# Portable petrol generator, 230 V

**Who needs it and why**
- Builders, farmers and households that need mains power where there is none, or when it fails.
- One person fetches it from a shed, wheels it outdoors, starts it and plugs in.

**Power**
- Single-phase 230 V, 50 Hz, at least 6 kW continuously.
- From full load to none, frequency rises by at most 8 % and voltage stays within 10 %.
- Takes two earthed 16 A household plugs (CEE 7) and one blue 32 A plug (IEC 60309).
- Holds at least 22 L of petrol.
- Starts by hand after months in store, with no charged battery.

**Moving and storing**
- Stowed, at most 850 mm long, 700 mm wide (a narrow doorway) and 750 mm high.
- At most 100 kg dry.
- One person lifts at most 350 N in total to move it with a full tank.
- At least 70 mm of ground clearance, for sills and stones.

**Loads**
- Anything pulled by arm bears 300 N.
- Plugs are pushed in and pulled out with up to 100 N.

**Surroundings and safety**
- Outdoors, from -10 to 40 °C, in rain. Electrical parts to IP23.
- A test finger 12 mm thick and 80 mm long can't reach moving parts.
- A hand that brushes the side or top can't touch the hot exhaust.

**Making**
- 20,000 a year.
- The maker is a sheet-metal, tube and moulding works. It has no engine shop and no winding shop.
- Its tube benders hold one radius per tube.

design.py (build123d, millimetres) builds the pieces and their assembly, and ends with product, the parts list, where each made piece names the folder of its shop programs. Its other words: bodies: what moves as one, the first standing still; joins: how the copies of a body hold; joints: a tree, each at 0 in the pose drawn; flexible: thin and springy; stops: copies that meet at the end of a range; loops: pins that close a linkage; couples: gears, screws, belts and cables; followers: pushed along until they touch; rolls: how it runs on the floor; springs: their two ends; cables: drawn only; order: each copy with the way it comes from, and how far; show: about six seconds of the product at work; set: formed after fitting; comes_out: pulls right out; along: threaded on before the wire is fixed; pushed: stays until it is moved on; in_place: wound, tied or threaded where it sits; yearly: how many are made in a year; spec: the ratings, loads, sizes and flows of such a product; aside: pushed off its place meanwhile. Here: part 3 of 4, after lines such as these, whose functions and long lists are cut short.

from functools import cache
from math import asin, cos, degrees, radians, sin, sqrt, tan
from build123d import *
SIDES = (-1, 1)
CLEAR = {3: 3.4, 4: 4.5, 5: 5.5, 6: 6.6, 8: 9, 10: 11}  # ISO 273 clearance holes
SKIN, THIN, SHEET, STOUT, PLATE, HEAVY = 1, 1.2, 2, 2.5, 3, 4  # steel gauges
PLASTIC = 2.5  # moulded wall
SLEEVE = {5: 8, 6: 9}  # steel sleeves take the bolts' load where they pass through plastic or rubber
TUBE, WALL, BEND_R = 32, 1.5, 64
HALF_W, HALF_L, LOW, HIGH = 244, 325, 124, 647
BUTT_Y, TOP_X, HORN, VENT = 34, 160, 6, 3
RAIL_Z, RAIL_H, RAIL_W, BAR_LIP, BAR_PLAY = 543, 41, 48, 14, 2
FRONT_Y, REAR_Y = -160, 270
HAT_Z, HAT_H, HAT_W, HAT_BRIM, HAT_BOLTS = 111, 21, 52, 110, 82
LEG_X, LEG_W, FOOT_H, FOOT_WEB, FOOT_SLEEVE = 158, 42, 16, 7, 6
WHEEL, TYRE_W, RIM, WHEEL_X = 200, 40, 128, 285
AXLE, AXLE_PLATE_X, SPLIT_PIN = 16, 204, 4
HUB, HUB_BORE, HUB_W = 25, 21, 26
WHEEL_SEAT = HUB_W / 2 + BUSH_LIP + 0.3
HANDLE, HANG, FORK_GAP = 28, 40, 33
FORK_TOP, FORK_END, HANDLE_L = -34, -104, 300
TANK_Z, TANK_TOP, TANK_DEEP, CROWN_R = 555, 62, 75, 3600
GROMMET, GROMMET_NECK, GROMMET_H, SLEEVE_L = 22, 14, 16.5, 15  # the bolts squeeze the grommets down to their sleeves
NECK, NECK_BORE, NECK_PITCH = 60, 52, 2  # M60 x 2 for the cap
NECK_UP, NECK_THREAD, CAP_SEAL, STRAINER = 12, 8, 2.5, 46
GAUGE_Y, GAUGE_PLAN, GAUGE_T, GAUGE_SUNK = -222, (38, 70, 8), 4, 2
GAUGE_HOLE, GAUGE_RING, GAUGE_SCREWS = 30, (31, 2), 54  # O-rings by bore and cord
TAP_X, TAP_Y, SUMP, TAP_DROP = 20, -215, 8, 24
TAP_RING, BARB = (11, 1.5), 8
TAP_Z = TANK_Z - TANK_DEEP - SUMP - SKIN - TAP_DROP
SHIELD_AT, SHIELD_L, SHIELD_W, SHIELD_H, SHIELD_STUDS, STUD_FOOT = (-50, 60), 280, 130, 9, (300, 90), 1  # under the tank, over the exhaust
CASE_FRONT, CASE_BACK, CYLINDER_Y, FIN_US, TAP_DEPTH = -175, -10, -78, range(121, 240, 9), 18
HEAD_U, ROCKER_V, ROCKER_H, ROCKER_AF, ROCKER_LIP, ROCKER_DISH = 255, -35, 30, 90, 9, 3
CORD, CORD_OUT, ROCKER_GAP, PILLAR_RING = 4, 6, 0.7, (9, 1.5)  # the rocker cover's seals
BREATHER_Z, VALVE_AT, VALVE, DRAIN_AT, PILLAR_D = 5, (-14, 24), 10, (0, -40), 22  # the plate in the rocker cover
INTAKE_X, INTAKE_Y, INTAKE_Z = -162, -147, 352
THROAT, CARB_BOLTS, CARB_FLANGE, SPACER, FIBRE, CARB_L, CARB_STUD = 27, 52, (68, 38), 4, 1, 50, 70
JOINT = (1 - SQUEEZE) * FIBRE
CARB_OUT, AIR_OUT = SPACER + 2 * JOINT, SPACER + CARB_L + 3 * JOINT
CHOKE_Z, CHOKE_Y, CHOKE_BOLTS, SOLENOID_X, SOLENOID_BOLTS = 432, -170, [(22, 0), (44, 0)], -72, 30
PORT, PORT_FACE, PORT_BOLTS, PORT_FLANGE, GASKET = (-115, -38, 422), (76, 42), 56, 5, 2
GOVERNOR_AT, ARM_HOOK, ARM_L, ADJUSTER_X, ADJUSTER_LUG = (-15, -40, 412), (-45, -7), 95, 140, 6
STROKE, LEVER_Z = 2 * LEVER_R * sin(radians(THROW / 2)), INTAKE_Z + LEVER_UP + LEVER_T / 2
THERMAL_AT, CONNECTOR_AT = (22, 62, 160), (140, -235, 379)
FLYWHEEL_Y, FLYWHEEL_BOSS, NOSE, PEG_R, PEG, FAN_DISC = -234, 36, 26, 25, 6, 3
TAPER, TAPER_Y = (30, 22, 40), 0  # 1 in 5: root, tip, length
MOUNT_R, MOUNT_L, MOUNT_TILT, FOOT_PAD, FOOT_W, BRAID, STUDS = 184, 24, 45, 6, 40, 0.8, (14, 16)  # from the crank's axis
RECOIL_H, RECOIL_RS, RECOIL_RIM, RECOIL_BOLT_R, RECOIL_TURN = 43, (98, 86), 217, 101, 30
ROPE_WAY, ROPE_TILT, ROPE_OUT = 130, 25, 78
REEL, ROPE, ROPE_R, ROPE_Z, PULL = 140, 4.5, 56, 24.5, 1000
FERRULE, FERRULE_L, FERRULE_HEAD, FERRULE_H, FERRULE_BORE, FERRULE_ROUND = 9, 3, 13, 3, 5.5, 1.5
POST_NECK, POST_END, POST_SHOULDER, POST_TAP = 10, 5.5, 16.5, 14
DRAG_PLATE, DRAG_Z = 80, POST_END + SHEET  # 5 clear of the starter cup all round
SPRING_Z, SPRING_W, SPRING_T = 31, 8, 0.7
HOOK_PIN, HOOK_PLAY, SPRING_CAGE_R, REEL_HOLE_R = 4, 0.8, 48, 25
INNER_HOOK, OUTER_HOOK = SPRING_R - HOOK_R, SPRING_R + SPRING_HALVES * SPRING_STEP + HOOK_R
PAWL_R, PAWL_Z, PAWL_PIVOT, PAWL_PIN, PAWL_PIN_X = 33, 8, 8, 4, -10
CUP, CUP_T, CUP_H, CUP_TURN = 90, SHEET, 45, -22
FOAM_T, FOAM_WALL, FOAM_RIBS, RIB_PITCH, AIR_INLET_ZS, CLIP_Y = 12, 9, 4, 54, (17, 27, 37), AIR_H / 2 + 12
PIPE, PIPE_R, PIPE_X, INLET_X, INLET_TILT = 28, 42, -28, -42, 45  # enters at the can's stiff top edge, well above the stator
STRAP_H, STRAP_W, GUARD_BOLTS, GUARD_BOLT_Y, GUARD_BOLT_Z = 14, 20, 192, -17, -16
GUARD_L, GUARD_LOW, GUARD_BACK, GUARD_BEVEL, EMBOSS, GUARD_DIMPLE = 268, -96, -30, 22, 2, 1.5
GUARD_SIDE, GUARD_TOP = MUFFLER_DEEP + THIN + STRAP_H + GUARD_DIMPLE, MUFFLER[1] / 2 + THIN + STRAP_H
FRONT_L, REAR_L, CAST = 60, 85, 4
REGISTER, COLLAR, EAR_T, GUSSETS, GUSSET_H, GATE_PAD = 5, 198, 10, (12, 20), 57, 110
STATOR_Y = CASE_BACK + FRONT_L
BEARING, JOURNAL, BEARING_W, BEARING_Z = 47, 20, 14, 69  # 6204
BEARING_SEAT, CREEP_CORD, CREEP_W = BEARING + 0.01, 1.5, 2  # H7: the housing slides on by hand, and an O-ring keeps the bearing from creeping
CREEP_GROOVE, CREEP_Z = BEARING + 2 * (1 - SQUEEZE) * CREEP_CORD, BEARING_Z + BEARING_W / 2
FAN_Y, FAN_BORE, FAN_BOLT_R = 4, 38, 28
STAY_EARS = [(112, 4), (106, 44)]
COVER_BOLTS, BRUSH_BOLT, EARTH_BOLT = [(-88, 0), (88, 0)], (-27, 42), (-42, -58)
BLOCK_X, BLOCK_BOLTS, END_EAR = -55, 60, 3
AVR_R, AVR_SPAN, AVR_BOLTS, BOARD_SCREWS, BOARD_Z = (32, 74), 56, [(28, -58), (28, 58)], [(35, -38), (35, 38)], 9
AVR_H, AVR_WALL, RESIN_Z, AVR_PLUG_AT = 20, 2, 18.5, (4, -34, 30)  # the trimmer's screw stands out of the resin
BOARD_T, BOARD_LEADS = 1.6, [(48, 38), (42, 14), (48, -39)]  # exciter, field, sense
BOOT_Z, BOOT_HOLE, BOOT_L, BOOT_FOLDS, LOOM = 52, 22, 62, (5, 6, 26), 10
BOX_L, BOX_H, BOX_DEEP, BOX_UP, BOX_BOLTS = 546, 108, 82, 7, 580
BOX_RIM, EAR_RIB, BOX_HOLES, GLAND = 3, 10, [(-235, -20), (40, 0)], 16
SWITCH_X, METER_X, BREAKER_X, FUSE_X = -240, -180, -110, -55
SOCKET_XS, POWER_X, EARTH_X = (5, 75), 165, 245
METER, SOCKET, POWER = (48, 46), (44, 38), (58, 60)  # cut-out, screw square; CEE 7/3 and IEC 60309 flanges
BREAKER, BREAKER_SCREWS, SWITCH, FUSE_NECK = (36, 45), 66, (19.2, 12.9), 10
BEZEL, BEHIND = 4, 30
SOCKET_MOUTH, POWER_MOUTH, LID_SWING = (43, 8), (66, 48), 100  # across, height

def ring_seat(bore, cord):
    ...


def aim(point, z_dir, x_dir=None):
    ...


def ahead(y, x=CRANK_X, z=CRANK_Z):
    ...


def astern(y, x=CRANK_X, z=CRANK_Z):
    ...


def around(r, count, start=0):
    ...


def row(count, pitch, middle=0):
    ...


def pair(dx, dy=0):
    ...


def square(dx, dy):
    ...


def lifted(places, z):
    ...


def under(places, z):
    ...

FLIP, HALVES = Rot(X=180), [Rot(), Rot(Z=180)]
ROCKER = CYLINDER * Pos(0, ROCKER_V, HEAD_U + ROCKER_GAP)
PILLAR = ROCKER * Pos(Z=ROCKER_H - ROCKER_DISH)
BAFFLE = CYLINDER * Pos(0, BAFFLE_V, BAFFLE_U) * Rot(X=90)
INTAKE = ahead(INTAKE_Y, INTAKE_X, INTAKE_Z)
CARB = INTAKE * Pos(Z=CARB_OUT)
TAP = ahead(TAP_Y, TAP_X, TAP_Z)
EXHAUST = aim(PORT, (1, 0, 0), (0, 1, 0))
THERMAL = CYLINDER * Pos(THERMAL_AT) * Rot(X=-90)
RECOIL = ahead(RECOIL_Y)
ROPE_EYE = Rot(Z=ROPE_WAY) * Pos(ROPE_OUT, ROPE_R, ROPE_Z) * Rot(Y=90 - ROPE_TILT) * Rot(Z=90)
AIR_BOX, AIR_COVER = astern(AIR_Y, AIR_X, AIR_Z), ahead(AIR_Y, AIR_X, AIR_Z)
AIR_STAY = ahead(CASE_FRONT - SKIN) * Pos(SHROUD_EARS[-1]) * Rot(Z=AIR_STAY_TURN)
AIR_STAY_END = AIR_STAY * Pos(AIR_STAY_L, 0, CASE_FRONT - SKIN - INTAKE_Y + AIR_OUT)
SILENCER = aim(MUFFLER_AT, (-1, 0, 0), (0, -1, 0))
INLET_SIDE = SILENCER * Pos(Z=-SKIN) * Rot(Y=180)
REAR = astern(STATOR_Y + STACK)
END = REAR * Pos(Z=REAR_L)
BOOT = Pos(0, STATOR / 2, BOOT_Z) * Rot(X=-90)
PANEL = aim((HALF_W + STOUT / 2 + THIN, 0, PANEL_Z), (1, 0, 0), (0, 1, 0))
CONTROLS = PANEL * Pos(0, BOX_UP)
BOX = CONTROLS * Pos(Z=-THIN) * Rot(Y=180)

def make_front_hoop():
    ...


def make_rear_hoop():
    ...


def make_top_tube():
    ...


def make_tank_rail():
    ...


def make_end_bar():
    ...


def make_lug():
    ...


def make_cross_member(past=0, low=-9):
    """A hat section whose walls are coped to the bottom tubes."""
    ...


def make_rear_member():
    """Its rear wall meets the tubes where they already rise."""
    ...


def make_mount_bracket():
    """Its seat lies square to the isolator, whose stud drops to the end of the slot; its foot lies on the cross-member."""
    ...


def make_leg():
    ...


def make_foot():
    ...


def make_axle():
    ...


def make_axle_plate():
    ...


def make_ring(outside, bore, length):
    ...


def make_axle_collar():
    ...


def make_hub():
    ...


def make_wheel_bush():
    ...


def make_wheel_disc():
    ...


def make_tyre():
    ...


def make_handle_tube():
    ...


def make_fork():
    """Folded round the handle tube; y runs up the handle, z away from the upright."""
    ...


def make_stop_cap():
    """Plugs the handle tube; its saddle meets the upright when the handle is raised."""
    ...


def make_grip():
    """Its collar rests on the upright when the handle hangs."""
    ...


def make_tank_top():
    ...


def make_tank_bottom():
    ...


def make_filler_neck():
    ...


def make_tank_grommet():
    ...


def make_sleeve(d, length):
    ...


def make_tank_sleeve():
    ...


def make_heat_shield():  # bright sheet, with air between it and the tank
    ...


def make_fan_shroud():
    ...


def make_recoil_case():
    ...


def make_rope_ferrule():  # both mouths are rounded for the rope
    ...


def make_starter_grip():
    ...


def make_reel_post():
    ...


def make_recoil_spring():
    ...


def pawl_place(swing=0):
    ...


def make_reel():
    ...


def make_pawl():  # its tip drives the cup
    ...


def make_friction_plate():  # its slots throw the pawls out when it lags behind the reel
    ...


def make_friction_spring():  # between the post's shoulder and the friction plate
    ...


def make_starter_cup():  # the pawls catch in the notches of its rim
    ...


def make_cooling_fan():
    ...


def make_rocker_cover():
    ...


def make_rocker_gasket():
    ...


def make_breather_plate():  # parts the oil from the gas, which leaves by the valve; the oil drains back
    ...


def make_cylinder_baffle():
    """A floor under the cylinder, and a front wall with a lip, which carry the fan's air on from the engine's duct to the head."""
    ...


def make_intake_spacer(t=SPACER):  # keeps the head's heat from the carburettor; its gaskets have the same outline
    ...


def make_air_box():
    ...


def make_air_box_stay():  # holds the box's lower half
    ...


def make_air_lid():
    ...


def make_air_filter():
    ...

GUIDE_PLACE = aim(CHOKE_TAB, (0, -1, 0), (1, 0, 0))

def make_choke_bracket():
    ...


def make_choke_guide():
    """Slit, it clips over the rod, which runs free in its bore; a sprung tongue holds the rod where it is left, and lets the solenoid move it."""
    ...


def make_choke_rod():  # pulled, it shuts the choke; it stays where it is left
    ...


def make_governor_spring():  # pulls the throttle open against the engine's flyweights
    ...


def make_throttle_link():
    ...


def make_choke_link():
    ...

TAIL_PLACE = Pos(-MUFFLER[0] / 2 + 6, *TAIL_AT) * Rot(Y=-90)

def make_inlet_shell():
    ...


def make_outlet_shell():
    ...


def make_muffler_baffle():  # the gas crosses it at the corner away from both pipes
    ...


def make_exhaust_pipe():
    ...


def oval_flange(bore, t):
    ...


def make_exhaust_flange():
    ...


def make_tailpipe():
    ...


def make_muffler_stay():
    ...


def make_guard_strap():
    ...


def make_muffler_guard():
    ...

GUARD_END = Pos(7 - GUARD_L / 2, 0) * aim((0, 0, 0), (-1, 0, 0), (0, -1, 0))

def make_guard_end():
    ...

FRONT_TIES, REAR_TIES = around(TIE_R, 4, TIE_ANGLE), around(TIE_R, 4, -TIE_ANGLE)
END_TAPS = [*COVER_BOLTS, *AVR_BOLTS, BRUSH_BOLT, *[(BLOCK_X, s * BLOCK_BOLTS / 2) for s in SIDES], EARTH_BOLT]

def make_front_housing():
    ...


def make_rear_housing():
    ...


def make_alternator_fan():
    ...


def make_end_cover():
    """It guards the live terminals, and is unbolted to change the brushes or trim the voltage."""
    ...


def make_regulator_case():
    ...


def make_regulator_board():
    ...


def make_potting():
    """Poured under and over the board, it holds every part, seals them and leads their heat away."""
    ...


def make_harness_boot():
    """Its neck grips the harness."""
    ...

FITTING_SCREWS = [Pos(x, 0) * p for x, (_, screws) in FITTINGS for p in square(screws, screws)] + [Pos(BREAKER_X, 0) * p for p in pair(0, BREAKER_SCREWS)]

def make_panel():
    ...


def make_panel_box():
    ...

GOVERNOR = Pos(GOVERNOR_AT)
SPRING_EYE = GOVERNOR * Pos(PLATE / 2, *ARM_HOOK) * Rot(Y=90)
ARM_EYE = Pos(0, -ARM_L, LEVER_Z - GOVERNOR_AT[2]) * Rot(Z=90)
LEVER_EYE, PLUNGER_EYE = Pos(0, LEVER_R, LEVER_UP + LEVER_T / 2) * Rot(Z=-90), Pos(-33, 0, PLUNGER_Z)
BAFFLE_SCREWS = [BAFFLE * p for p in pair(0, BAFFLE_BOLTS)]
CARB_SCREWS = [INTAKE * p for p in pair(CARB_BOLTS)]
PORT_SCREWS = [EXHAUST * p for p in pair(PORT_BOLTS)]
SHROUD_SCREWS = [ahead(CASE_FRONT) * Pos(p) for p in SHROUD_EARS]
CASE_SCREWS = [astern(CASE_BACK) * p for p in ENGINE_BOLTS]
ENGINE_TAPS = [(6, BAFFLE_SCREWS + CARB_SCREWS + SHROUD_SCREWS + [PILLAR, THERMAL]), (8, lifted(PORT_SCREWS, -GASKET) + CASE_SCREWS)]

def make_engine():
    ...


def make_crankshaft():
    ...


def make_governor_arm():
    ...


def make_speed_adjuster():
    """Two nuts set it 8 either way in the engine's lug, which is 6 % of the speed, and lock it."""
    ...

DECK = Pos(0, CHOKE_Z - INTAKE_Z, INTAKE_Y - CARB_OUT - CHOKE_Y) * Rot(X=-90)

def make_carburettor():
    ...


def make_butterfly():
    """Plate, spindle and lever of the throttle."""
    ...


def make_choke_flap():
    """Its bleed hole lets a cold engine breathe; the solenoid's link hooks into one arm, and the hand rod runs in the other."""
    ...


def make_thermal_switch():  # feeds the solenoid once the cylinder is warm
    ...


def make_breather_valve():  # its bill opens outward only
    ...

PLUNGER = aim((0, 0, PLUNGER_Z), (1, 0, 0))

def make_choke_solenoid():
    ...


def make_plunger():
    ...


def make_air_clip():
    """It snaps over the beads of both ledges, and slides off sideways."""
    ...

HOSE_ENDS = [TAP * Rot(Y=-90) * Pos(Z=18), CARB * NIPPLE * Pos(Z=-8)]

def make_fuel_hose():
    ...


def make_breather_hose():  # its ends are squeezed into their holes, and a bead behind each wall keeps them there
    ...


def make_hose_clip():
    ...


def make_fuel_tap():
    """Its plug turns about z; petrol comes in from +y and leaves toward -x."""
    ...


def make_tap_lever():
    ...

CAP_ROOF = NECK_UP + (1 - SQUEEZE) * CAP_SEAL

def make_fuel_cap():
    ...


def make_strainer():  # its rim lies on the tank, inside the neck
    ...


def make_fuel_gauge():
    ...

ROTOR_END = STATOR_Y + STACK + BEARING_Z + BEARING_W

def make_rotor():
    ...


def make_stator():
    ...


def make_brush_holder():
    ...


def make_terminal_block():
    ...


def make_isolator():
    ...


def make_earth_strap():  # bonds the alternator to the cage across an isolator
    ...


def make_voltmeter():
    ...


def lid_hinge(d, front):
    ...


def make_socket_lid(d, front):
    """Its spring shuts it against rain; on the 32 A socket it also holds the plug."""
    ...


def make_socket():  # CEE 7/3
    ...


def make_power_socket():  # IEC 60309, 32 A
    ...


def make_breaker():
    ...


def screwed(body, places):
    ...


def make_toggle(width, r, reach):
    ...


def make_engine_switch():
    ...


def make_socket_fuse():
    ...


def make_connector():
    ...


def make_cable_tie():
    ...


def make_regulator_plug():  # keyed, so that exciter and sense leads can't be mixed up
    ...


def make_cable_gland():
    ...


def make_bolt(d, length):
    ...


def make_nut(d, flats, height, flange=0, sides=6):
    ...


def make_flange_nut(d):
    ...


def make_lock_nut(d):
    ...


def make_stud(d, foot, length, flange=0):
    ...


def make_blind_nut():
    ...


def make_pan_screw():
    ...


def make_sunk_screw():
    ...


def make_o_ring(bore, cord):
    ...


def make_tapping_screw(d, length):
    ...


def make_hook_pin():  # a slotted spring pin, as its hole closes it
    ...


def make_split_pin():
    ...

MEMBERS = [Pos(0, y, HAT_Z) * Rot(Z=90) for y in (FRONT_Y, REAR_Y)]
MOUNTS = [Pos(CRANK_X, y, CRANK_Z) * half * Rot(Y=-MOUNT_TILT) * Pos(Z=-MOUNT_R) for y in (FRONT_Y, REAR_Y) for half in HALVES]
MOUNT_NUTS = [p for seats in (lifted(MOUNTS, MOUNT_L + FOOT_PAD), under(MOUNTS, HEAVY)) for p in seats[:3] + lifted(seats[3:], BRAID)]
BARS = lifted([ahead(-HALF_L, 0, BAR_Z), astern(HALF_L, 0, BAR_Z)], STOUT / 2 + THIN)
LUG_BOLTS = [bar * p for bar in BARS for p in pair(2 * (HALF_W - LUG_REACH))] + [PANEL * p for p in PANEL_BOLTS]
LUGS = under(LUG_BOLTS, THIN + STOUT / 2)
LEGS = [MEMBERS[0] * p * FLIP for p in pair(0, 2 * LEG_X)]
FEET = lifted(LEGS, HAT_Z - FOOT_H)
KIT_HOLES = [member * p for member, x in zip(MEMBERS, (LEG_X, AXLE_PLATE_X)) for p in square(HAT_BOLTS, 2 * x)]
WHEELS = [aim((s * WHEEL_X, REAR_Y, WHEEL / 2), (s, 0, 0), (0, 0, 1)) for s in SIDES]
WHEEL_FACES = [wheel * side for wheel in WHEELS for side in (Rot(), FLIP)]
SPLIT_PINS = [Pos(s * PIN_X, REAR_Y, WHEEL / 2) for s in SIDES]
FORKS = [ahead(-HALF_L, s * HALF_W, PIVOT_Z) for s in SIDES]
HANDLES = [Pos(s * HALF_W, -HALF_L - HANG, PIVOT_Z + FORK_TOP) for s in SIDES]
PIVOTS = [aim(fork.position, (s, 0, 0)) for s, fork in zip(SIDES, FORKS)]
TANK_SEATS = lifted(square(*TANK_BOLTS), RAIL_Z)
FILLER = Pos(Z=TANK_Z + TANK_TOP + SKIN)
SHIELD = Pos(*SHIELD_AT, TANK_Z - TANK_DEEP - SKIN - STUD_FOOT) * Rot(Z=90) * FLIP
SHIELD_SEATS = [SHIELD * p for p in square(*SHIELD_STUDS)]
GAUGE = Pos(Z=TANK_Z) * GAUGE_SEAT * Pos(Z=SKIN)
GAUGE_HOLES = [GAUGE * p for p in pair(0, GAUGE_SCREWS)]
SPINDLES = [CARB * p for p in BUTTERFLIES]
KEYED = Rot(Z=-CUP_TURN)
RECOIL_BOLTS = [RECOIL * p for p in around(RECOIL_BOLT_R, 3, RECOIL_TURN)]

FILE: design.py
PAWLS = [RECOIL * half * pawl_place() * Pos(Z=PAWL_Z) for half in HALVES]

EYE, ROPE_RUN = RECOIL * ROPE_EYE, RECOIL * Rot(Z=ROPE_WAY) * aim((0, ROPE_R, ROPE_Z), (1, 0, 0))
AIR_CLIPS = [AIR_COVER * p for p in around(CLIP_Y, 2, 90)]
CHOKE, SOLENOID = Pos(INTAKE_X, CHOKE_Y, CHOKE_Z), Pos(SOLENOID_X, CHOKE_Y, CHOKE_Z)
CHOKE_SCREWS, SOLENOID_SCREWS = [CHOKE * Pos(p) for p in CHOKE_BOLTS], [SOLENOID * p for p in pair(SOLENOID_BOLTS)]
LINK_EYES = {"throttle": (GOVERNOR * ARM_EYE, SPINDLES[0] * LEVER_EYE), "choke": (SOLENOID * PLUNGER_EYE, SPINDLES[1] * LEVER_EYE)}
LINKS = [aim(start.position, (0, 0, 1), end.position - start.position) for start, end in LINK_EYES.values()]
SPEED_NUTS = [SPRING_EYE * Pos(Z=ADJUSTER_X) * p for p in (FLIP, Pos(Z=ADJUSTER_LUG))]
CONNECTOR = Pos(CONNECTOR_AT) * Rot(Y=20)

STRAPS = [SILENCER * Pos(0, GUARD_BOLT_Y, GUARD_SIDE - GUARD_DIMPLE), SILENCER * Pos(0, GUARD_TOP, GUARD_BOLT_Z) * Rot(X=-90)]
GUARD_SCREWS = [strap * p for strap in STRAPS for p in pair(GUARD_BOLTS)]
WELD_NUTS = lifted(LUGS, STOUT / 2) + under(TANK_SEATS, STOUT) + under(RECOIL_BOLTS, SKIN) + under(GUARD_SCREWS, SHEET) + under([AIR_STAY_END], STOUT)
EARS = REAR * Pos(Z=EAR_T - REGISTER)
FAN_SCREWS = under([astern(FAN_Y) * p for p in around(FAN_BOLT_R, 3)], 0)
END_SCREWS = [END * Pos(*p, END_EAR) for p in END_TAPS[2:-1]]
BOARD = END * Pos(Z=BOARD_Z)
GLANDS = [BOX * Pos(-x, y, BOX_DEEP + PLASTIC) for x, y in BOX_HOLES]
SOCKETS, POWER_SOCKET, AVR_PLUG = [CONTROLS * Pos(x, 0) for x in SOCKET_XS], CONTROLS * Pos(POWER_X, 0), END * Pos(AVR_PLUG_AT)
BREAKER_PIVOT, SWITCH_PIVOT = CONTROLS * Pos(BREAKER_X, 0, 8), CONTROLS * Pos(SWITCH_X, 0)

if __name__ == "__main__":
    top_tube, rail, bracket, lug, bar = make_top_tube(), make_tank_rail(), make_mount_bracket(), make_lug(), make_end_bar()
    leg, foot, axle_plate, collar = make_leg(), make_foot(), make_axle_plate(), make_axle_collar()
    tyre, wheel_disc, hub, bush, split_pin = make_tyre(), make_wheel_disc(), make_hub(), make_wheel_bush(), make_split_pin()
    handle, fork, cap, grip = make_handle_tube(), make_fork(), make_stop_cap(), make_grip()
    grommet, sleeve, isolator, pawl, clip = make_tank_grommet(), make_tank_sleeve(), make_isolator(), make_pawl(), make_air_clip()
    strap, gland, socket = make_guard_strap(), make_cable_gland(), screwed(make_socket(), square(SOCKET[1], SOCKET[1]))
    wheel_washer, tank_washer, lid, hose_clip = make_ring(30, 17, 3), make_ring(22, 6.6, 2), make_socket_lid(*SOCKET_MOUTH), make_hose_clip()
    panel_screw, board_screw, gauge_screw, gauge_nut = make_pan_screw(), make_tapping_screw(2.9, 9.5), make_sunk_screw(), make_blind_nut()
    assembly = Compound(children=[
        Pos(0, -HALF_L, LOW) * make_front_hoop(),  # Front hoop
        Pos(0, HALF_L, LOW) * Rot(Z=180) * make_rear_hoop(),  # Rear hoop
        *[Pos(s * TOP_X, 0, HIGH) * Rot(Z=90) * top_tube for s in SIDES],  # Top tube
        *[half * Pos(-HALF_W, 0, RAIL_Z) * rail for half in HALVES],  # Tank rail
        MEMBERS[0] * make_cross_member(),  # Cross member
        MEMBERS[1] * make_rear_member(),  # Rear member
        *[p * bracket for p in MOUNTS],  # Mount bracket
        *[p * lug for p in LUGS],  # Lug
        *[p * make_nut(6, 10, 5, sides=4) for p in WELD_NUTS],  # Weld nut
        *[p * Rot(Z=90) * bar for p in BARS],  # End bar
        *[p * make_bolt(6, 12) for p in LUG_BOLTS],  # Lug bolt
        *[p * leg for p in LEGS],  # Leg
        *[p * foot for p in FEET],  # Foot
        *[p * make_sleeve(6, FOOT_SLEEVE) for p in FEET],  # Foot sleeve
        *[p * make_bolt(6, 16) for p in lifted(FEET, FOOT_SLEEVE)],  # Foot bolt
        *[p * make_flange_nut(6) for p in under(FEET, PLATE)],  # Foot nut
        aim((0, REAR_Y, WHEEL / 2), (1, 0, 0), (0, 0, 1)) * make_axle(),  # Axle
        *[Pos(s * AXLE_PLATE_X, REAR_Y, HAT_Z) * axle_plate for s in SIDES],  # Axle plate
        *[p * collar for p in under(WHEELS, WHEEL_SEAT)],  # Axle collar
        *[p * make_bolt(8, 16) for p in lifted(KIT_HOLES, SHEET)],  # Base bolt
        *[p * make_flange_nut(8) for p in under(KIT_HOLES, PLATE)],  # Base nut
        *[p * tyre for p in WHEELS],  # Tyre
        *[p * wheel_disc for p in WHEEL_FACES],  # Wheel disc
        *[p * hub for p in lifted(WHEELS, -HUB_W / 2)],  # Hub
        *[p * bush for p in lifted(WHEEL_FACES, HUB_W / 2)],  # Wheel bush
        *[p * wheel_washer for p in lifted(WHEELS, WHEEL_SEAT)],  # Wheel washer
        *[p * split_pin for p in SPLIT_PINS],  # Split pin
        *[p * handle for p in lifted(HANDLES, -HANDLE_L)],  # Handle tube
        *[p * fork for p in FORKS],  # Fork
        *[p * cap for p in HANDLES],  # Stop cap
        *[p * grip for p in lifted(HANDLES, -HANDLE_L - 3)],  # Grip
        *[p * make_bolt(8, 50) for p in lifted(PIVOTS, FORK_GAP / 2 + STOUT)],  # Pivot bolt
        *[p * make_lock_nut(8) for p in under(PIVOTS, FORK_GAP / 2 + STOUT)],  # Pivot nut
        Pos(Z=TANK_Z) * make_tank_top(),  # Tank top
        Pos(Z=TANK_Z) * FLIP * make_tank_bottom(),  # Tank bottom
        FILLER * make_filler_neck(),  # Filler neck
        Pos(TAP_X, TAP_Y, TAP_Z + TAP_DROP + SKIN) * make_nut(10, 17, 8, sides=4),  # Outlet nut
        *[p * make_stud(5, STUD_FOOT, 10, 12) for p in SHIELD_SEATS],  # Shield stud
        SHIELD * make_heat_shield(),  # Heat shield
        *[p * make_flange_nut(5) for p in lifted(SHIELD_SEATS, SKIN)],  # Shield nut
        *[p * grommet for p in TANK_SEATS],  # Tank grommet
        *[p * sleeve for p in TANK_SEATS],  # Tank sleeve
        *[p * tank_washer for p in lifted(TANK_SEATS, SLEEVE_L)],  # Tank washer
        *[p * make_bolt(6, 25) for p in lifted(TANK_SEATS, SLEEVE_L + 2)],  # Tank bolt
        FILLER * make_strainer(),  # Strainer
        FILLER * make_fuel_cap(),  # Fuel cap
        FILLER * Pos(Z=CAP_ROOF - CAP_SEAL) * make_ring(NECK, STRAINER, CAP_SEAL),  # Cap seal
        GAUGE * make_fuel_gauge(),  # Fuel gauge
        GAUGE * FLIP * ring_seat(*GAUGE_RING) * make_o_ring(*GAUGE_RING),  # Gauge seal
        *[p * gauge_nut for p in under(GAUGE_HOLES, SKIN)],  # Gauge nut
        *[p * gauge_screw for p in lifted(GAUGE_HOLES, GAUGE_T)],  # Gauge screw
        Pos(TAP_X, TAP_Y, TAP_Z + TAP_DROP) * ring_seat(*TAP_RING) * make_o_ring(*TAP_RING),  # Tap seal
        TAP * make_fuel_tap(),  # Fuel tap
        TAP * make_tap_lever(),  # Tap lever
        Location() * make_engine(),  # Engine
        astern(0) * KEYED * make_crankshaft(),  # Crankshaft
        GOVERNOR * make_governor_arm(),  # Governor arm
        SPRING_EYE * make_governor_spring(),  # Governor spring
        SPRING_EYE * make_speed_adjuster(),  # Speed adjuster
        *[p * make_nut(3, 5.5, 2.4) for p in SPEED_NUTS],  # Speed nut
        LINKS[0] * make_throttle_link(),  # Throttle link
        LINKS[1] * make_choke_link(),  # Choke link
        *[p * isolator for p in MOUNTS],  # Isolator
        MOUNTS[3] * Rot(Z=-90) * make_earth_strap(),  # Earth strap
        *[p * make_flange_nut(8) for p in MOUNT_NUTS],  # Mount nut
        astern(FLYWHEEL_Y) * KEYED * FLIP * make_cooling_fan(),  # Cooling fan
        astern(FLYWHEEL_Y - FAN_DISC - CUP_T - CUP_H) * KEYED * make_starter_cup(),  # Starter cup
        ahead(FLYWHEEL_Y - FAN_DISC - CUP_T) * make_flange_nut(16),  # Flywheel nut
        ahead(CASE_FRONT) * make_fan_shroud(),  # Fan shroud
        *[p * make_bolt(6, 12) for p in lifted(SHROUD_SCREWS[:3] + lifted(SHROUD_SCREWS[3:], STOUT) + BAFFLE_SCREWS, SKIN)],  # Shroud bolt
        RECOIL * make_recoil_case(),  # Recoil case
        *[p * make_bolt(6, 8) for p in lifted(RECOIL_BOLTS, SKIN)],  # Recoil bolt
        RECOIL * make_reel_post(),  # Reel post
        RECOIL * Pos(INNER_HOOK, HOOK_PLAY, RECOIL_H - 12) * make_hook_pin(),  # Hook pin
        RECOIL * Pos(Z=SPRING_Z + SPRING_W / 2) * make_recoil_spring(),  # Recoil spring
        RECOIL * make_reel(),  # Reel
        *[p * pawl for p in PAWLS],  # Pawl
        RECOIL * Pos(Z=DRAG_Z) * make_friction_spring(),  # Friction spring
        RECOIL * Pos(Z=DRAG_Z) * make_friction_plate(),  # Friction plate
        RECOIL * Pos(Z=POST_END - 2) * tank_washer,  # Reel washer
        RECOIL * Pos(Z=POST_END - 2) * FLIP * make_bolt(6, 12),  # Reel bolt
        EYE * make_rope_ferrule(),  # Rope ferrule
        EYE * Pos(Z=FERRULE_H) * Rot(Z=-19) * make_starter_grip(),  # Starter grip
        ROCKER * ring_seat(ROCKER_AF, CORD) * make_rocker_gasket(),  # Rocker gasket
        PILLAR * ring_seat(*PILLAR_RING) * make_o_ring(*PILLAR_RING),  # Rocker seal
        ROCKER * make_rocker_cover(),  # Rocker cover
        ROCKER * Pos(Z=BREATHER_Z) * make_breather_plate(),  # Breather plate
        ROCKER * Pos(*VALVE_AT, BREATHER_Z) * make_breather_valve(),  # Breather valve
        PILLAR * Pos(Z=SHEET) * tank_washer,  # Rocker washer
        PILLAR * Pos(Z=SHEET + 2) * make_bolt(6, 16),  # Rocker bolt
        Location() * make_breather_hose(),  # Breather hose
        BAFFLE * make_cylinder_baffle(),  # Cylinder baffle
        INTAKE * Pos(Z=JOINT) * make_intake_spacer(),  # Intake spacer
        *[INTAKE * Pos(Z=z - (JOINT + FIBRE) / 2) * make_intake_spacer(FIBRE) for z in (JOINT, CARB_OUT)],  # Intake gasket
        INTAKE * Pos(Z=AIR_OUT - JOINT) * make_intake_spacer(JOINT),  # Air box gasket
        CARB * make_carburettor(),  # Carburettor
        SPINDLES[0] * make_butterfly(),  # Butterfly
        SPINDLES[1] * make_choke_flap(),  # Choke flap
        Location() * make_fuel_hose(),  # Fuel hose
        *[p * hose_clip for p in HOSE_ENDS],  # Hose clip
        *[p * make_stud(6, 12, CARB_STUD) for p in CARB_SCREWS],  # Intake stud
        *[p * make_flange_nut(6) for p in lifted(CARB_SCREWS, AIR_OUT + PLASTIC)],  # Intake nut
        AIR_STAY * make_air_box_stay(),  # Air box stay

        AIR_STAY_END * Pos(Z=PLASTIC) * make_bolt(6, 12),  # Air box bolt
        *[p * make_sleeve(6, PLASTIC) for p in [*lifted(CARB_SCREWS, AIR_OUT), AIR_STAY_END] + [BOX * q for q in pair(BOX_BOLTS)]],  # Box sleeve
        AIR_BOX * make_air_box(),  # Air box
        AIR_BOX * make_air_filter(),  # Air filter
        AIR_COVER * make_air_lid(),  # Air lid
        *[p * clip for p in AIR_CLIPS],  # Air clip
        CHOKE * make_choke_bracket(),  # Choke bracket
        CHOKE * GUIDE_PLACE * make_choke_guide(),  # Choke guide
        CHOKE * make_choke_rod(),  # Choke rod
        THERMAL * make_thermal_switch(),  # Thermal switch
        *[p * make_bolt(5, 10) for p in lifted(CHOKE_SCREWS, SHEET)],  # Choke bolt
        SOLENOID * make_choke_solenoid(),  # Choke solenoid
        SOLENOID * PLUNGER * Pos(Z=-20.5) * make_ring(17, 9.2, 41),  # Solenoid coil
        SOLENOID * make_plunger(),  # Plunger

        *[p * make_bolt(5, 8) for p in lifted(SOLENOID_SCREWS, SHEET)],  # Solenoid bolt
        CONNECTOR * make_connector(),  # Connector
        CONNECTOR * aim((-36, 0, 3), (1, 0, 0), (0, 1, 0)) * make_cable_tie(),  # Cable tie
        SILENCER * make_outlet_shell(),  # Outlet shell
        SILENCER * make_muffler_baffle(),  # Muffler baffle
        INLET_SIDE * make_inlet_shell(),  # Inlet shell
        Pos(PORT) * make_exhaust_pipe(),  # Exhaust pipe
        EXHAUST * FLIP * oval_flange(PIPE - 2 * WALL, GASKET),  # Exhaust gasket
        EXHAUST * make_exhaust_flange(),  # Exhaust flange
        *[p * make_bolt(8, 20) for p in lifted(PORT_SCREWS, PORT_FLANGE)],  # Exhaust bolt
        SILENCER * TAIL_PLACE * make_tailpipe(),  # Tailpipe
        EARS * make_muffler_stay(),  # Muffler stay
        *[EARS * Pos(*p, STOUT) * make_bolt(6, 12) for p in STAY_EARS],  # Stay bolt
        *[p * FLIP * strap for p in STRAPS],  # Guard strap
        SILENCER * make_muffler_guard(),  # Muffler guard
        SILENCER * GUARD_END * make_guard_end(),  # Guard end
        *[p * make_bolt(6, 10) for p in lifted(GUARD_SCREWS, SKIN)],  # Guard bolt
        ahead(STATOR_Y) * make_front_housing(),  # Front housing
        *[p * make_bolt(8, 20) for p in lifted(CASE_SCREWS, CAST)],  # Housing bolt
        astern(0) * make_rotor(),  # Rotor
        astern(FAN_Y) * make_alternator_fan(),  # Alternator fan
        *[p * make_bolt(5, 10) for p in FAN_SCREWS],  # Fan bolt
        *[p * make_sleeve(5, FAN_DISC) for p in under(FAN_SCREWS, 0)],  # Fan sleeve
        astern(ROTOR_END) * make_bolt(10, 265),  # Rotor bolt
        REAR * Pos(Z=BEARING_Z) * make_ring(28.6, JOURNAL, BEARING_W),  # Bearing inner ring
        REAR * Pos(Z=BEARING_Z) * make_ring(BEARING, 29, BEARING_W),  # Bearing outer ring
        REAR * Pos(Z=CREEP_Z) * make_o_ring(BEARING, CREEP_CORD),  # Creep ring
        astern(STATOR_Y) * make_stator(),  # Stator
        REAR * make_rear_housing(),  # Rear housing
        *[EARS * p * make_bolt(6, 160) for p in REAR_TIES],  # Stator bolt
        END * make_brush_holder(),  # Brush holder
        END * Pos(BLOCK_X, 0) * make_terminal_block(),  # Terminal block
        END * make_regulator_case(),  # Regulator case
        *[END * Pos(p) * make_sleeve(5, END_EAR) for p in AVR_BOLTS],  # Regulator sleeve
        BOARD * make_regulator_board(),  # Regulator board
        *[BOARD * Pos(*p, BOARD_T) * board_screw for p in BOARD_SCREWS],  # Board screw
        END * make_potting(),  # Potting
        AVR_PLUG * make_regulator_plug(),  # Regulator plug
        END * make_end_cover(),  # End cover
        *[END * Pos(*p, SKIN) * make_bolt(5, 10) for p in COVER_BOLTS],  # Cover bolt
        *[p * make_bolt(5, 12) for p in END_SCREWS],  # End bolt
        END * Pos(EARTH_BOLT) * make_bolt(5, 8),  # Earth bolt
        REAR * BOOT * make_harness_boot(),  # Harness boot
        PANEL * make_panel(),  # Panel
        BOX * make_panel_box(),  # Panel box
        *[CONTROLS * p * make_bolt(6, 12) for p in pair(BOX_BOLTS)],  # Box bolt
        *[BOX * p * make_flange_nut(6) for p in lifted(pair(BOX_BOLTS), PLASTIC)],  # Box nut
        *[p * gland for p in GLANDS],  # Cable gland
        *[p * make_nut(GLAND, 22, 5) for p in under(GLANDS, PLASTIC)],  # Gland nut
        CONTROLS * Pos(METER_X, 0) * screwed(make_voltmeter(), square(METER[1], METER[1])),  # Voltmeter
        *[p * socket for p in SOCKETS],  # Socket
        *[p * lid for p in SOCKETS],  # Socket lid
        POWER_SOCKET * screwed(make_power_socket(), square(POWER[1], POWER[1])),  # Power socket
        POWER_SOCKET * make_socket_lid(*POWER_MOUTH),  # Power lid
        CONTROLS * Pos(BREAKER_X, 0) * screwed(make_breaker(), pair(0, BREAKER_SCREWS)),  # Breaker
        BREAKER_PIVOT * Rot(X=30) * make_toggle(28, 6, 17),  # Breaker lever
        *[CONTROLS * p * panel_screw for p in lifted(FITTING_SCREWS, BEZEL)],  # Panel screw
        *[CONTROLS * p * make_lock_nut(4) for p in under(FITTING_SCREWS, THIN)],  # Panel nut
        CONTROLS * Pos(FUSE_X, 0) * make_socket_fuse(),  # Socket fuse
        CONTROLS * Pos(FUSE_X, 0) * make_nut(10, 16, 5),  # Fuse nut
        SWITCH_PIVOT * make_engine_switch(),  # Engine switch
        SWITCH_PIVOT * Rot(X=15) * make_toggle(14, 3.5, 7),  # Switch rocker
        CONTROLS * Pos(EARTH_X, 0, -THIN) * FLIP * make_bolt(6, 20),  # Earth stud
        *[CONTROLS * Pos(EARTH_X, 0, z) * make_flange_nut(6) for z in (0, 6)],  # Earth nut
    ])


STEEL, STRONG, DRAWN = "mild steel S235", "structural steel S355", "steel DC01"
BLACK, RED, ZINC, PLASTIC_BLACK, RUBBER = "#2e2e2b paint", "#dc1c2c paint", "zinc steel", "#2a2a28 plastic", "black rubber"
ENGINE = ("petrol engine long block 460 cc OHV, 9 kW at 3000 rpm, taper shaft, "
          "with flywheel, ignition, low-oil cut-out, governor and rectified 12 V 3 A charge coil")
CARBURETTOR = f"float carburettor, {THROAT} mm bore, 21 mm venturi"
ACTUATOR = "pull-and-hold choke solenoid 12 V, holding 4 W continuous, pulling 3 A and 4.5 N at 13 mm"
SCHUKO, BLUE_SOCKET = "panel socket CEE 7/3 with sprung lid, 230 V 16 A, IP44", "panel socket IEC 60309 with sprung lid, 230 V 32 A, IP44"
MAIN_BREAKER = "two-pole hydraulic-magnetic circuit breaker switch 230 V 30 A, splash-proof"
SERRATED, PATCHED = "DIN 6921 serrated flange bolt {}", "DIN 6921 flange bolt {} with thread-locking patch"
UP, DOWN, LEFT, RIGHT, FORE, AFT = [0, 0, 1], [0, 0, -1], [-1, 0, 0], [1, 0, 0], [0, -1, 0], [0, 1, 0]


def at(place, x=0, y=0, z=0):
    return list((place * Pos(x, y, z)).position)


def way(place):
    return list(place.z_axis.direction)


def made(material, finish, *names):
    return {name: {"folder": name.lower().replace(" ", "_"), "material": material, "finish": finish} for name in names}


def thread(male, d, z0, z1, place=Location(), pitch=None):
    return {"male": male, "d": d, "pitch": pitch or {3: 0.5, 4: 0.7, 5: 0.8, 6: 1, 8: 1.25, 10: 1.25, 16: 1.5}[d],
            "from": at(place, z=z0), "to": at(place, z=z1)}


def bought(name, finish=ZINC, material="steel", grams=None, threads=()):
    return {"bought": name, "finish": finish, "material": material, "threads": list(threads), **({"grams": grams} if grams else {})}


def bolts(kind, d, length, *names):
    plain = length - 2 * d - 6 if length > 25 else 0
    return {name: bought(kind.format(f"M{d}x{length}"), threads=[thread(True, d, -plain, -length)]) for name in names}


def nuts(d, *names):
    return {name: bought(f"DIN 6923 serrated flange nut M{d}", threads=[thread(False, d, 0, d)]) for name in names}


def o_ring(bore, cord, compound):
    return {"bought": f"ORING {bore}x{cord}", "finish": RUBBER, "material": f"rubber {compound}"}


def copies(name, last, first=1):
    return [f"{name}-{n}" for n in range(first, last + 1)]


def joined(how, first, *others):
    return [[other, first, how] for other in others]


def put(names, direction, travel=40):
    return {"put": [names] if isinstance(names, str) else names, "from": direction, "travel": travel}


def fit(name, places, first=1, travel=20):
    return [put(f"{name}-{n}", way(p), travel) for n, p in enumerate(places, first)]


def group(name, start, *steps):
    return {"group": name, "steps": [{"put": [start] if isinstance(start, str) else start}, *steps]}


def with_nuts(seat):
    return group(seat, seat, *[put(f"Weld nut-{n}", way(p), 100) for n, (p, on) in enumerate(zip(WELD_NUTS, NUT_SEATS), 1) if on == seat])


def via(names, *path):
    return {"put": [names] if isinstance(names, str) else names, "path": [list(move) for move in path]}


def threaded(name):
    return {"put": [name], "in_place": "threaded"}


def mount_nut(n, y):
    return via(f"Mount nut-{n}", MOUNT_NUTS[n - 1].z_axis.direction * 10.5, (0, y, 0))


def hinge(name, place, axis, on="frame", **more):
    return {"name": name, "type": "hinge", "on": on, "moves": name, "at": at(place), "axis": axis, **more}


def slide(name, place, axis, **more):
    return {**hinge(name, place, axis, **more), "type": "slide"}


def cable(d, finish, *points):
    """A cable on the frame that runs smoothly through the points."""
    ends = [Vector(p) for p in (points[0], *points, points[-1])]
    return {"d": d, "finish": finish, "through": [["frame", list(p), list((b - a).normalized())] for a, p, b in zip(ends, ends[1:], ends[2:])]}


def jumper(d, finish, *terminals):
    """Wires from terminal to terminal, behind the panel."""
    return [cable(d, finish, at(CONTROLS, *a, -BEHIND), at(CONTROLS, *a, -45), at(CONTROLS, *b, -45), at(CONTROLS, *b, -BEHIND))
            for a, b in zip(terminals, terminals[1:])]


def harness(lay=Location()):
    """From inside the boot's neck to inside the panel box's gland, in a slack loop that takes up the alternator's shaking."""
    loop = [at(Pos(p) * lay) for p in ((47, 224, 465), (55, 160, 458), (70, 95, 432), (100, 48, 428))]
    return [at(REAR * BOOT * lay, z=z) for z in (BOOT_L - 20, BOOT_L - 4, BOOT_L + 4)] + loop + [at(GLANDS[1] * lay, z=z) for z in (34, 20, -8, -16)]


def bundled(y, z):
    """Through the cable tie, into the connector."""
    return [at(CONNECTOR, x, y, z) for x in (-38, -23)]


def switch_loom(y=0):
    return [at(CONNECTOR, 23, y), at(CONNECTOR, 38, y, -10), (160, y - 212, 362), (122, y - 205, 392), *[at(GLANDS[0], y, 0, z) for z in (40, 25, -14)]]


def feeder(finish, start, lay, end):
    """One core of the harness from the alternator's end, through the boot, into the panel box."""
    x, y, _ = lay.position
    return cable(MAIN, finish, at(END, *start), at(END, *start[:2], 26), at(END, x, 64, 20), at(END, x, 68, -20), at(REAR * BOOT * lay, z=-10),
                 *harness(lay), at(CONTROLS, (BOX_HOLES[1][0] + end[0]) / 2, 24 + y, x - 54), at(CONTROLS, end[0], end[1] + 8, -54), at(CONTROLS, *end))


def winding(d, finish, window, *onward):
    """A lead from the stator, through a window of the rear housing."""
    return cable(d, finish, at(REAR, *window, 24), at(END, *window, -10), at(END, *window, 22), *onward)


def pigtail(finish, pad, *onward):
    """A lead that is soldered into the regulator's board and rises out of the resin."""
    return cable(SIGNAL, finish, at(BOARD, *pad, BOARD_T), at(END, *pad, AVR_H + 6), *onward)


LIVE, NEUTRAL, EARTH, CORES = "brown rubber", "blue rubber", "green-yellow rubber", around(2.4, 3)
MAIN, BRANCH, SIGNAL = 4, 3.4, 2.3  # across wires of 4, 2.5 and 0.5 mm2
NUT_SEATS = [*copies("Lug", 8), *sorted(2 * copies("Tank rail", 2)), *3 * ["Fan shroud-1"], *sorted(2 * copies("Guard strap", 2)), "Air box stay-1"]
LIDS = {"Socket lid-1": SOCKETS[0] * lid_hinge(*SOCKET_MOUTH), "Socket lid-2": SOCKETS[1] * lid_hinge(*SOCKET_MOUTH),
        "Power lid-1": POWER_SOCKET * lid_hinge(*POWER_MOUTH)}
EXCITER_PADS, FIELD_PADS, SENSE_PADS = [[(pad, y) for pad in row(2, 4.8, x)] for x, y in BOARD_LEADS]
BOTH, ARM_SWING = (1, 2), degrees(asin(STROKE / ARM_L))

product = {
    "name": "Portable petrol generator",
    "yearly": 20000,
    "pieces": {
        **made(STEEL, BLACK, "Front hoop", "Rear hoop", "Top tube", "Cross member", "Rear member", "Lug", "Leg", "Handle tube", "Fork",
               "Exhaust pipe", "Exhaust flange", "Tailpipe", "Muffler stay", "Guard strap", "Air box stay"),
        **made(DRAWN, BLACK, "End bar", "Cylinder baffle", "Inlet shell", "Outlet shell", "Muffler baffle", "Muffler guard", "Guard end", "End cover"),
        **made(DRAWN, RED, "Tank top", "Tank bottom", "Fan shroud", "Recoil case", "Panel"),
        **made(DRAWN, ZINC, "Wheel disc", "Rocker cover", "Breather plate", "Starter cup", "Friction plate", "Choke bracket"),
        **made("galvanised steel DX51D", ZINC, "Heat shield"),
        **made(STEEL, ZINC, "Axle collar", "Hub"),
        **made(STRONG, BLACK, "Tank rail", "Mount bracket"),
        **made(STRONG, ZINC, "Axle", "Axle plate", "Tank sleeve", "Throttle link", "Choke link", "Choke rod"),
        **made("cold-heading steel C10C", RED, "Reel post", "Rope ferrule"),
        **made(STEEL, RED, "Filler neck"),
        **made("sintered steel", "blackened steel", "Pawl"),
        **made("stainless spring steel 301", "stainless steel", "Recoil spring"),
        **made("stainless steel 304", "stainless steel", "Governor spring", "Friction spring"),
        **made("aluminium A380", "aluminium", "Front housing", "Rear housing"),
        **made("rubber NR", "#3c3c38 rubber", "Tyre", "Foot", "Grip"),
        **made("TPU", PLASTIC_BLACK, "Stop cap"),  # 70 Shore D
        **made("PA6", PLASTIC_BLACK, "Starter grip"),
        "Choke guide": {"folder": "choke_guide", "material": "PA6", "finish": PLASTIC_BLACK, "flexible": True},
        **made("rubber NBR", RUBBER, "Tank grommet", "Harness boot"),
        **made("rubber FKM", RUBBER, "Rocker gasket"),  # 55 Shore A
        **made("PA6-GF30", PLASTIC_BLACK, "Reel", "Cooling fan", "Alternator fan"),
        **made("sintered bronze", "bronze", "Wheel bush"),
        **made("PP", PLASTIC_BLACK, "Air box", "Air lid"),
        **made("PP V0", PLASTIC_BLACK, "Panel box"),
        **made("PBT-GF30 V0", PLASTIC_BLACK, "Regulator case"),
        **made("bakelite", "brown plastic", "Intake spacer"),
        **made("foam", "dark grey foam", "Air filter"),  # open-cell polyester urethane, which bears oil and petrol
        **made("FR4", "green plastic", "Regulator board"),
        "Engine": bought(ENGINE, "#262626 paint", "aluminium", 16000, [thread(False, d, 0, -TAP_DEPTH, p) for d, places in ENGINE_TAPS for p in places]),
        "Crankshaft": bought(ENGINE, "steel", grams=10000,
                             threads=[thread(True, 16, FLYWHEEL_Y - FAN_DISC, FLYWHEEL_Y - NOSE), thread(False, 10, TAPER_Y + TAPER[2], TAPER_Y + 10)]),
        "Governor arm": bought(ENGINE),
        "Speed adjuster": bought("threaded spring anchor M3x70", threads=[thread(True, 3, ADJUSTER_X - 12, ADJUSTER_X + 18)]),
        "Speed nut": {"bought": "ISO4032 M3"},
        "Butterfly": bought(CARBURETTOR, "brass", "brass"),
        "Choke flap": bought(CARBURETTOR, "brass", "brass"),
        "Carburettor": bought(CARBURETTOR, "aluminium", "aluminium", 450, [thread(False, 5, 0, -8, DECK * Pos(p)) for p in CHOKE_BOLTS]),
        "Choke solenoid": bought(ACTUATOR, threads=[thread(False, 5, 0, -6.5, p) for p in pair(SOLENOID_BOLTS)]),
        "Solenoid coil": bought(ACTUATOR, PLASTIC_BLACK, "copper"),
        "Plunger": bought(ACTUATOR),
        "Thermal switch": bought("bimetal thermal switch 12 V 5 A, closes at 50 C, M6 stud", "brass", "brass", 15, [thread(True, 6, 0, -9)]),
        "Breather valve": bought("duckbill check valve for a 10 mm hole", RUBBER, "rubber FKM"),
        "Potting": bought("two-part polyurethane potting compound, 80 Shore A, 0.8 W/mK, UL94 V-0", PLASTIC_BLACK, "polyurethane rubber"),
        "Regulator plug": bought("keyed connector pair, 4 ways, 250 V 10 A", "white plastic", "PA6", 8),  # hangs in its wires
        "Fuel hose": {**bought("fuel hose 7 x 11", RUBBER, "rubber NBR"), "flexible": True},
        "Breather hose": {**bought("oil breather hose 8 x 13", RUBBER, "rubber AEM"), "flexible": True},
        "Hose clip": {**bought("spring hose clip 11 mm", material="spring steel"), "flexible": True},
        "Connector": bought("harness connector, 6 ways", "#efe6c4 plastic", "PA6", 15),  # hangs in the wires that are crimped into it
        "Cable tie": {**bought("cable tie 100 x 2.5", "white plastic", "PA6"), "flexible": True},
        "Air clip": {**bought("spring steel edge clip 24 x 5", "blackened steel", "spring steel"), "flexible": True},

        "Fuel tap": bought("fuel tap M10x1.25 with union nut", "aluminium", "zinc", threads=[thread(True, 10, TAP_DROP, TAP_DROP + 10, Rot(X=-90))]),
        "Tap lever": bought("fuel tap M10x1.25 with union nut"),
        "Fuel cap": bought("vented fuel cap M60x2", "chrome", grams=90,
                           threads=[thread(False, NECK, NECK_UP - NECK_THREAD + 1, NECK_UP, pitch=NECK_PITCH)]),
        "Cap seal": bought("flat gasket 60 x 46 x 2.5", RUBBER, "rubber NBR"),
        "Strainer": bought("fuel strainer 46 x 55", "white plastic", "PA6"),
        "Fuel gauge": bought("float fuel gauge for a 30 mm hole, two screws", "dark grey paint", "zinc", 70),
        "Tap seal": o_ring(*TAP_RING, "NBR"), "Gauge seal": o_ring(*GAUGE_RING, "NBR"),
        "Rocker seal": o_ring(*PILLAR_RING, "FKM"), "Creep ring": o_ring(BEARING, CREEP_CORD, "FKM"),
        "Intake gasket": bought(f"carburettor gasket {THROAT} mm, {FIBRE} thick", "dark grey paint", "rubber NBR with aramid fibre"),
        "Air box gasket": bought(f"coated steel carburettor gasket {THROAT} mm, {JOINT} thick", "dark grey paint"),  # hard enough to bear the sleeves
        "Intake stud": bought(f"DIN 835 stud M6x{CARB_STUD}", threads=[thread(True, 6, 0, -12), thread(True, 6, CARB_STUD - 18, CARB_STUD)]),
        "Shield stud": bought("projection weld stud M5x10 with a 12 mm foot", "steel", threads=[thread(True, 5, 0, 10)]),
        "Isolator": bought("bonded rubber engine mount M8", RUBBER, "rubber CR", 110,
                           [thread(True, 8, 0, -STUDS[0]), thread(True, 8, MOUNT_L, MOUNT_L + STUDS[1])]),
        "Exhaust gasket": bought("exhaust port gasket, graphite on steel", "dark grey paint"),  # 2.5 thick until the bolts squeeze it
        "Earth strap": {**bought("braided earth strap 10 mm2, M8 eyes", "copper", "copper"), "flexible": True},

        "Rotor": bought("wound two-pole rotor 105 x 150 with slip rings and ferrite build-up magnets", "steel", grams=9000,
                        threads=[thread(False, 5, FAN_Y + FAN_DISC, FAN_Y + FAN_DISC + 8, p) for p in around(FAN_BOLT_R, 3)]),
        "Stator": bought("wound alternator stator 190 x 150, 230 V 50 Hz 7000 W, with 70 V exciter and 18 V sense windings", "steel", grams=17000),
        "Brush holder": bought("brush holder with two sprung carbon brushes", PLASTIC_BLACK, "bakelite"),
        "Terminal block": bought("terminal block, 2 posts M5, 40 A", "orange plastic", "bakelite"),
        "Bearing inner ring": {"bought": "BEARING 6204"},
        "Bearing outer ring": {"bought": "BEARING 6204"},
        "Voltmeter": bought("panel voltmeter 300 V AC", "white plastic", "PC", 60),
        "Socket": bought(SCHUKO, "blue plastic", "PA6", 45),
        "Socket lid": bought(SCHUKO, "blue plastic", "PA6"),
        "Power socket": bought(BLUE_SOCKET, "blue plastic", "PA6", 170),
        "Power lid": bought(BLUE_SOCKET, "blue plastic", "PA6"),
        "Breaker": bought(MAIN_BREAKER, "light grey plastic", "PA6", 200),
        "Breaker lever": bought(MAIN_BREAKER, PLASTIC_BLACK, "PA6"),
        "Socket fuse": bought("resettable thermal fuse 230 V 16 A", PLASTIC_BLACK, "bakelite", threads=[thread(True, FUSE_NECK, -THIN, 9, pitch=0.75)]),
        "Fuse nut": {"bought": "ISO4035 M10x0.75"},
        "Engine switch": bought("snap-in rocker switch 21 x 15, 250 V 6 A", PLASTIC_BLACK, "PA6"),
        "Switch rocker": bought("snap-in rocker switch 21 x 15, 250 V 6 A", "red plastic", "PA6"),
        "Cable gland": {"bought": "GLAND M16", "finish": PLASTIC_BLACK},
        "Gland nut": bought("gland lock nut M16x1.5", PLASTIC_BLACK, "PA6", threads=[thread(False, GLAND, 0, 5)]),
        **bolts(SERRATED, 5, 8, "Solenoid bolt", "Earth bolt"), **bolts(SERRATED, 5, 10, "Choke bolt", "Cover bolt"),
        **bolts(SERRATED, 6, 8, "Recoil bolt"), **bolts(SERRATED, 6, 10, "Guard bolt"), **bolts(SERRATED, 6, 16, "Foot bolt"),
        **bolts(SERRATED, 6, 12, "Lug bolt", "Shroud bolt", "Stay bolt", "Box bolt"), **bolts(SERRATED, 6, 20, "Earth stud"),
        **bolts(SERRATED, 8, 16, "Base bolt"), **bolts(SERRATED, 8, 20, "Exhaust bolt", "Housing bolt"),
        **bolts(PATCHED, 5, 10, "Fan bolt"), **bolts(PATCHED, 5, 12, "End bolt"), **bolts(PATCHED, 6, 12, "Reel bolt", "Air box bolt"),
        **bolts(PATCHED, 6, 16, "Rocker bolt"), **bolts(PATCHED, 6, 25, "Tank bolt"),
        **bolts("DIN 6921 flange bolt {}", 8, 50, "Pivot bolt"),
        **bolts("alternator through-bolt {}, serrated flange", 6, 160, "Stator bolt"),  # tightened to 6 N m
        **bolts("alternator through-bolt {}, fine thread, with thread-locking patch", 10, 265, "Rotor bolt"),  # draws the rotor onto the taper that drives it
        **{name: bought(f"compression limiter {SLEEVE[d]} x {CLEAR[d]} x {length}")
           for name, d, length in (("Foot sleeve", 6, FOOT_SLEEVE), ("Box sleeve", 6, PLASTIC), ("Fan sleeve", 5, FAN_DISC), ("Regulator sleeve", 5, END_EAR))},
        **nuts(5, "Shield nut"), **nuts(6, "Foot nut", "Box nut", "Earth nut", "Intake nut"), **nuts(8, "Base nut", "Mount nut"),
        "Weld nut": bought("DIN 928 square weld nut M6", "steel", threads=[thread(False, 6, 0, 5)]),
        "Outlet nut": bought("DIN 928 square weld nut M10x1.25", "steel", threads=[thread(False, 10, 0, 8)]),
        "Gauge nut": bought("closed weld nut M4 with ring projection", "steel", threads=[thread(False, 4, 0, 8)]),
        "Gauge screw": {"bought": "ISO10642 M4x10"},  # with a thread-locking patch
        "Pivot nut": {"bought": "ISO7040 M8"},
        "Flywheel nut": bought("DIN 6923 flange nut M16x1.5, class 10", threads=[thread(False, 16, 0, 16)]),
        "Wheel washer": {"bought": "ISO7089 M16"},
        **{name: bought("ISO 7094 wide washer M6") for name in ("Tank washer", "Reel washer", "Rocker washer")},
        "Split pin": {**bought("ISO 1234 split pin 4x22"), "set": True},
        "Hook pin": bought("ISO 8752 spring pin 4x12", "blackened steel", "spring steel"),
        "Panel screw": {"bought": "ISO7045 M4x12"},
        "Panel nut": {"bought": "ISO10511 M4"},
        "Board screw": {"bought": "TAPPING 2.9x9.5"},
    },
    "bodies": {
        "frame": [],  # engine and alternator shake a few millimetres on their isolators
        **{f"handle {n}": [f"{name}-{n}" for name in ("Handle tube", "Fork", "Stop cap", "Grip", "Pivot bolt", "Pivot nut")] for n in BOTH},
        **{f"wheel {n}": [f"Tyre-{n}", f"Hub-{n}", *copies("Wheel disc", 2 * n, 2 * n - 1), *copies("Wheel bush", 2 * n, 2 * n - 1)] for n in BOTH},
        "crank": ["Crankshaft-1", "Cooling fan-1", "Starter cup-1", "Flywheel nut-1", "Rotor-1", "Alternator fan-1",
                  *copies("Fan bolt", 3), *copies("Fan sleeve", 3), "Rotor bolt-1", "Bearing inner ring-1"],
        "reel": ["Reel-1"], "lag": ["Friction plate-1"], "pawl 1": ["Pawl-1"], "pawl 2": ["Pawl-2"], "pull": ["Starter grip-1"],
        "tap": ["Tap lever-1"], "cap": ["Fuel cap-1", "Cap seal-1"], "breaker": ["Breaker lever-1"], "ignition": ["Switch rocker-1"],
        "governor": ["Governor arm-1"], "throttle link": ["Throttle link-1"], "throttle": ["Butterfly-1"],
        "plunger": ["Plunger-1"], "choke link": ["Choke link-1"], "choke": ["Choke flap-1"], "choke rod": ["Choke rod-1"],
        **{f"lid {n}": [lid] for n, lid in enumerate(LIDS, 1)},
    },
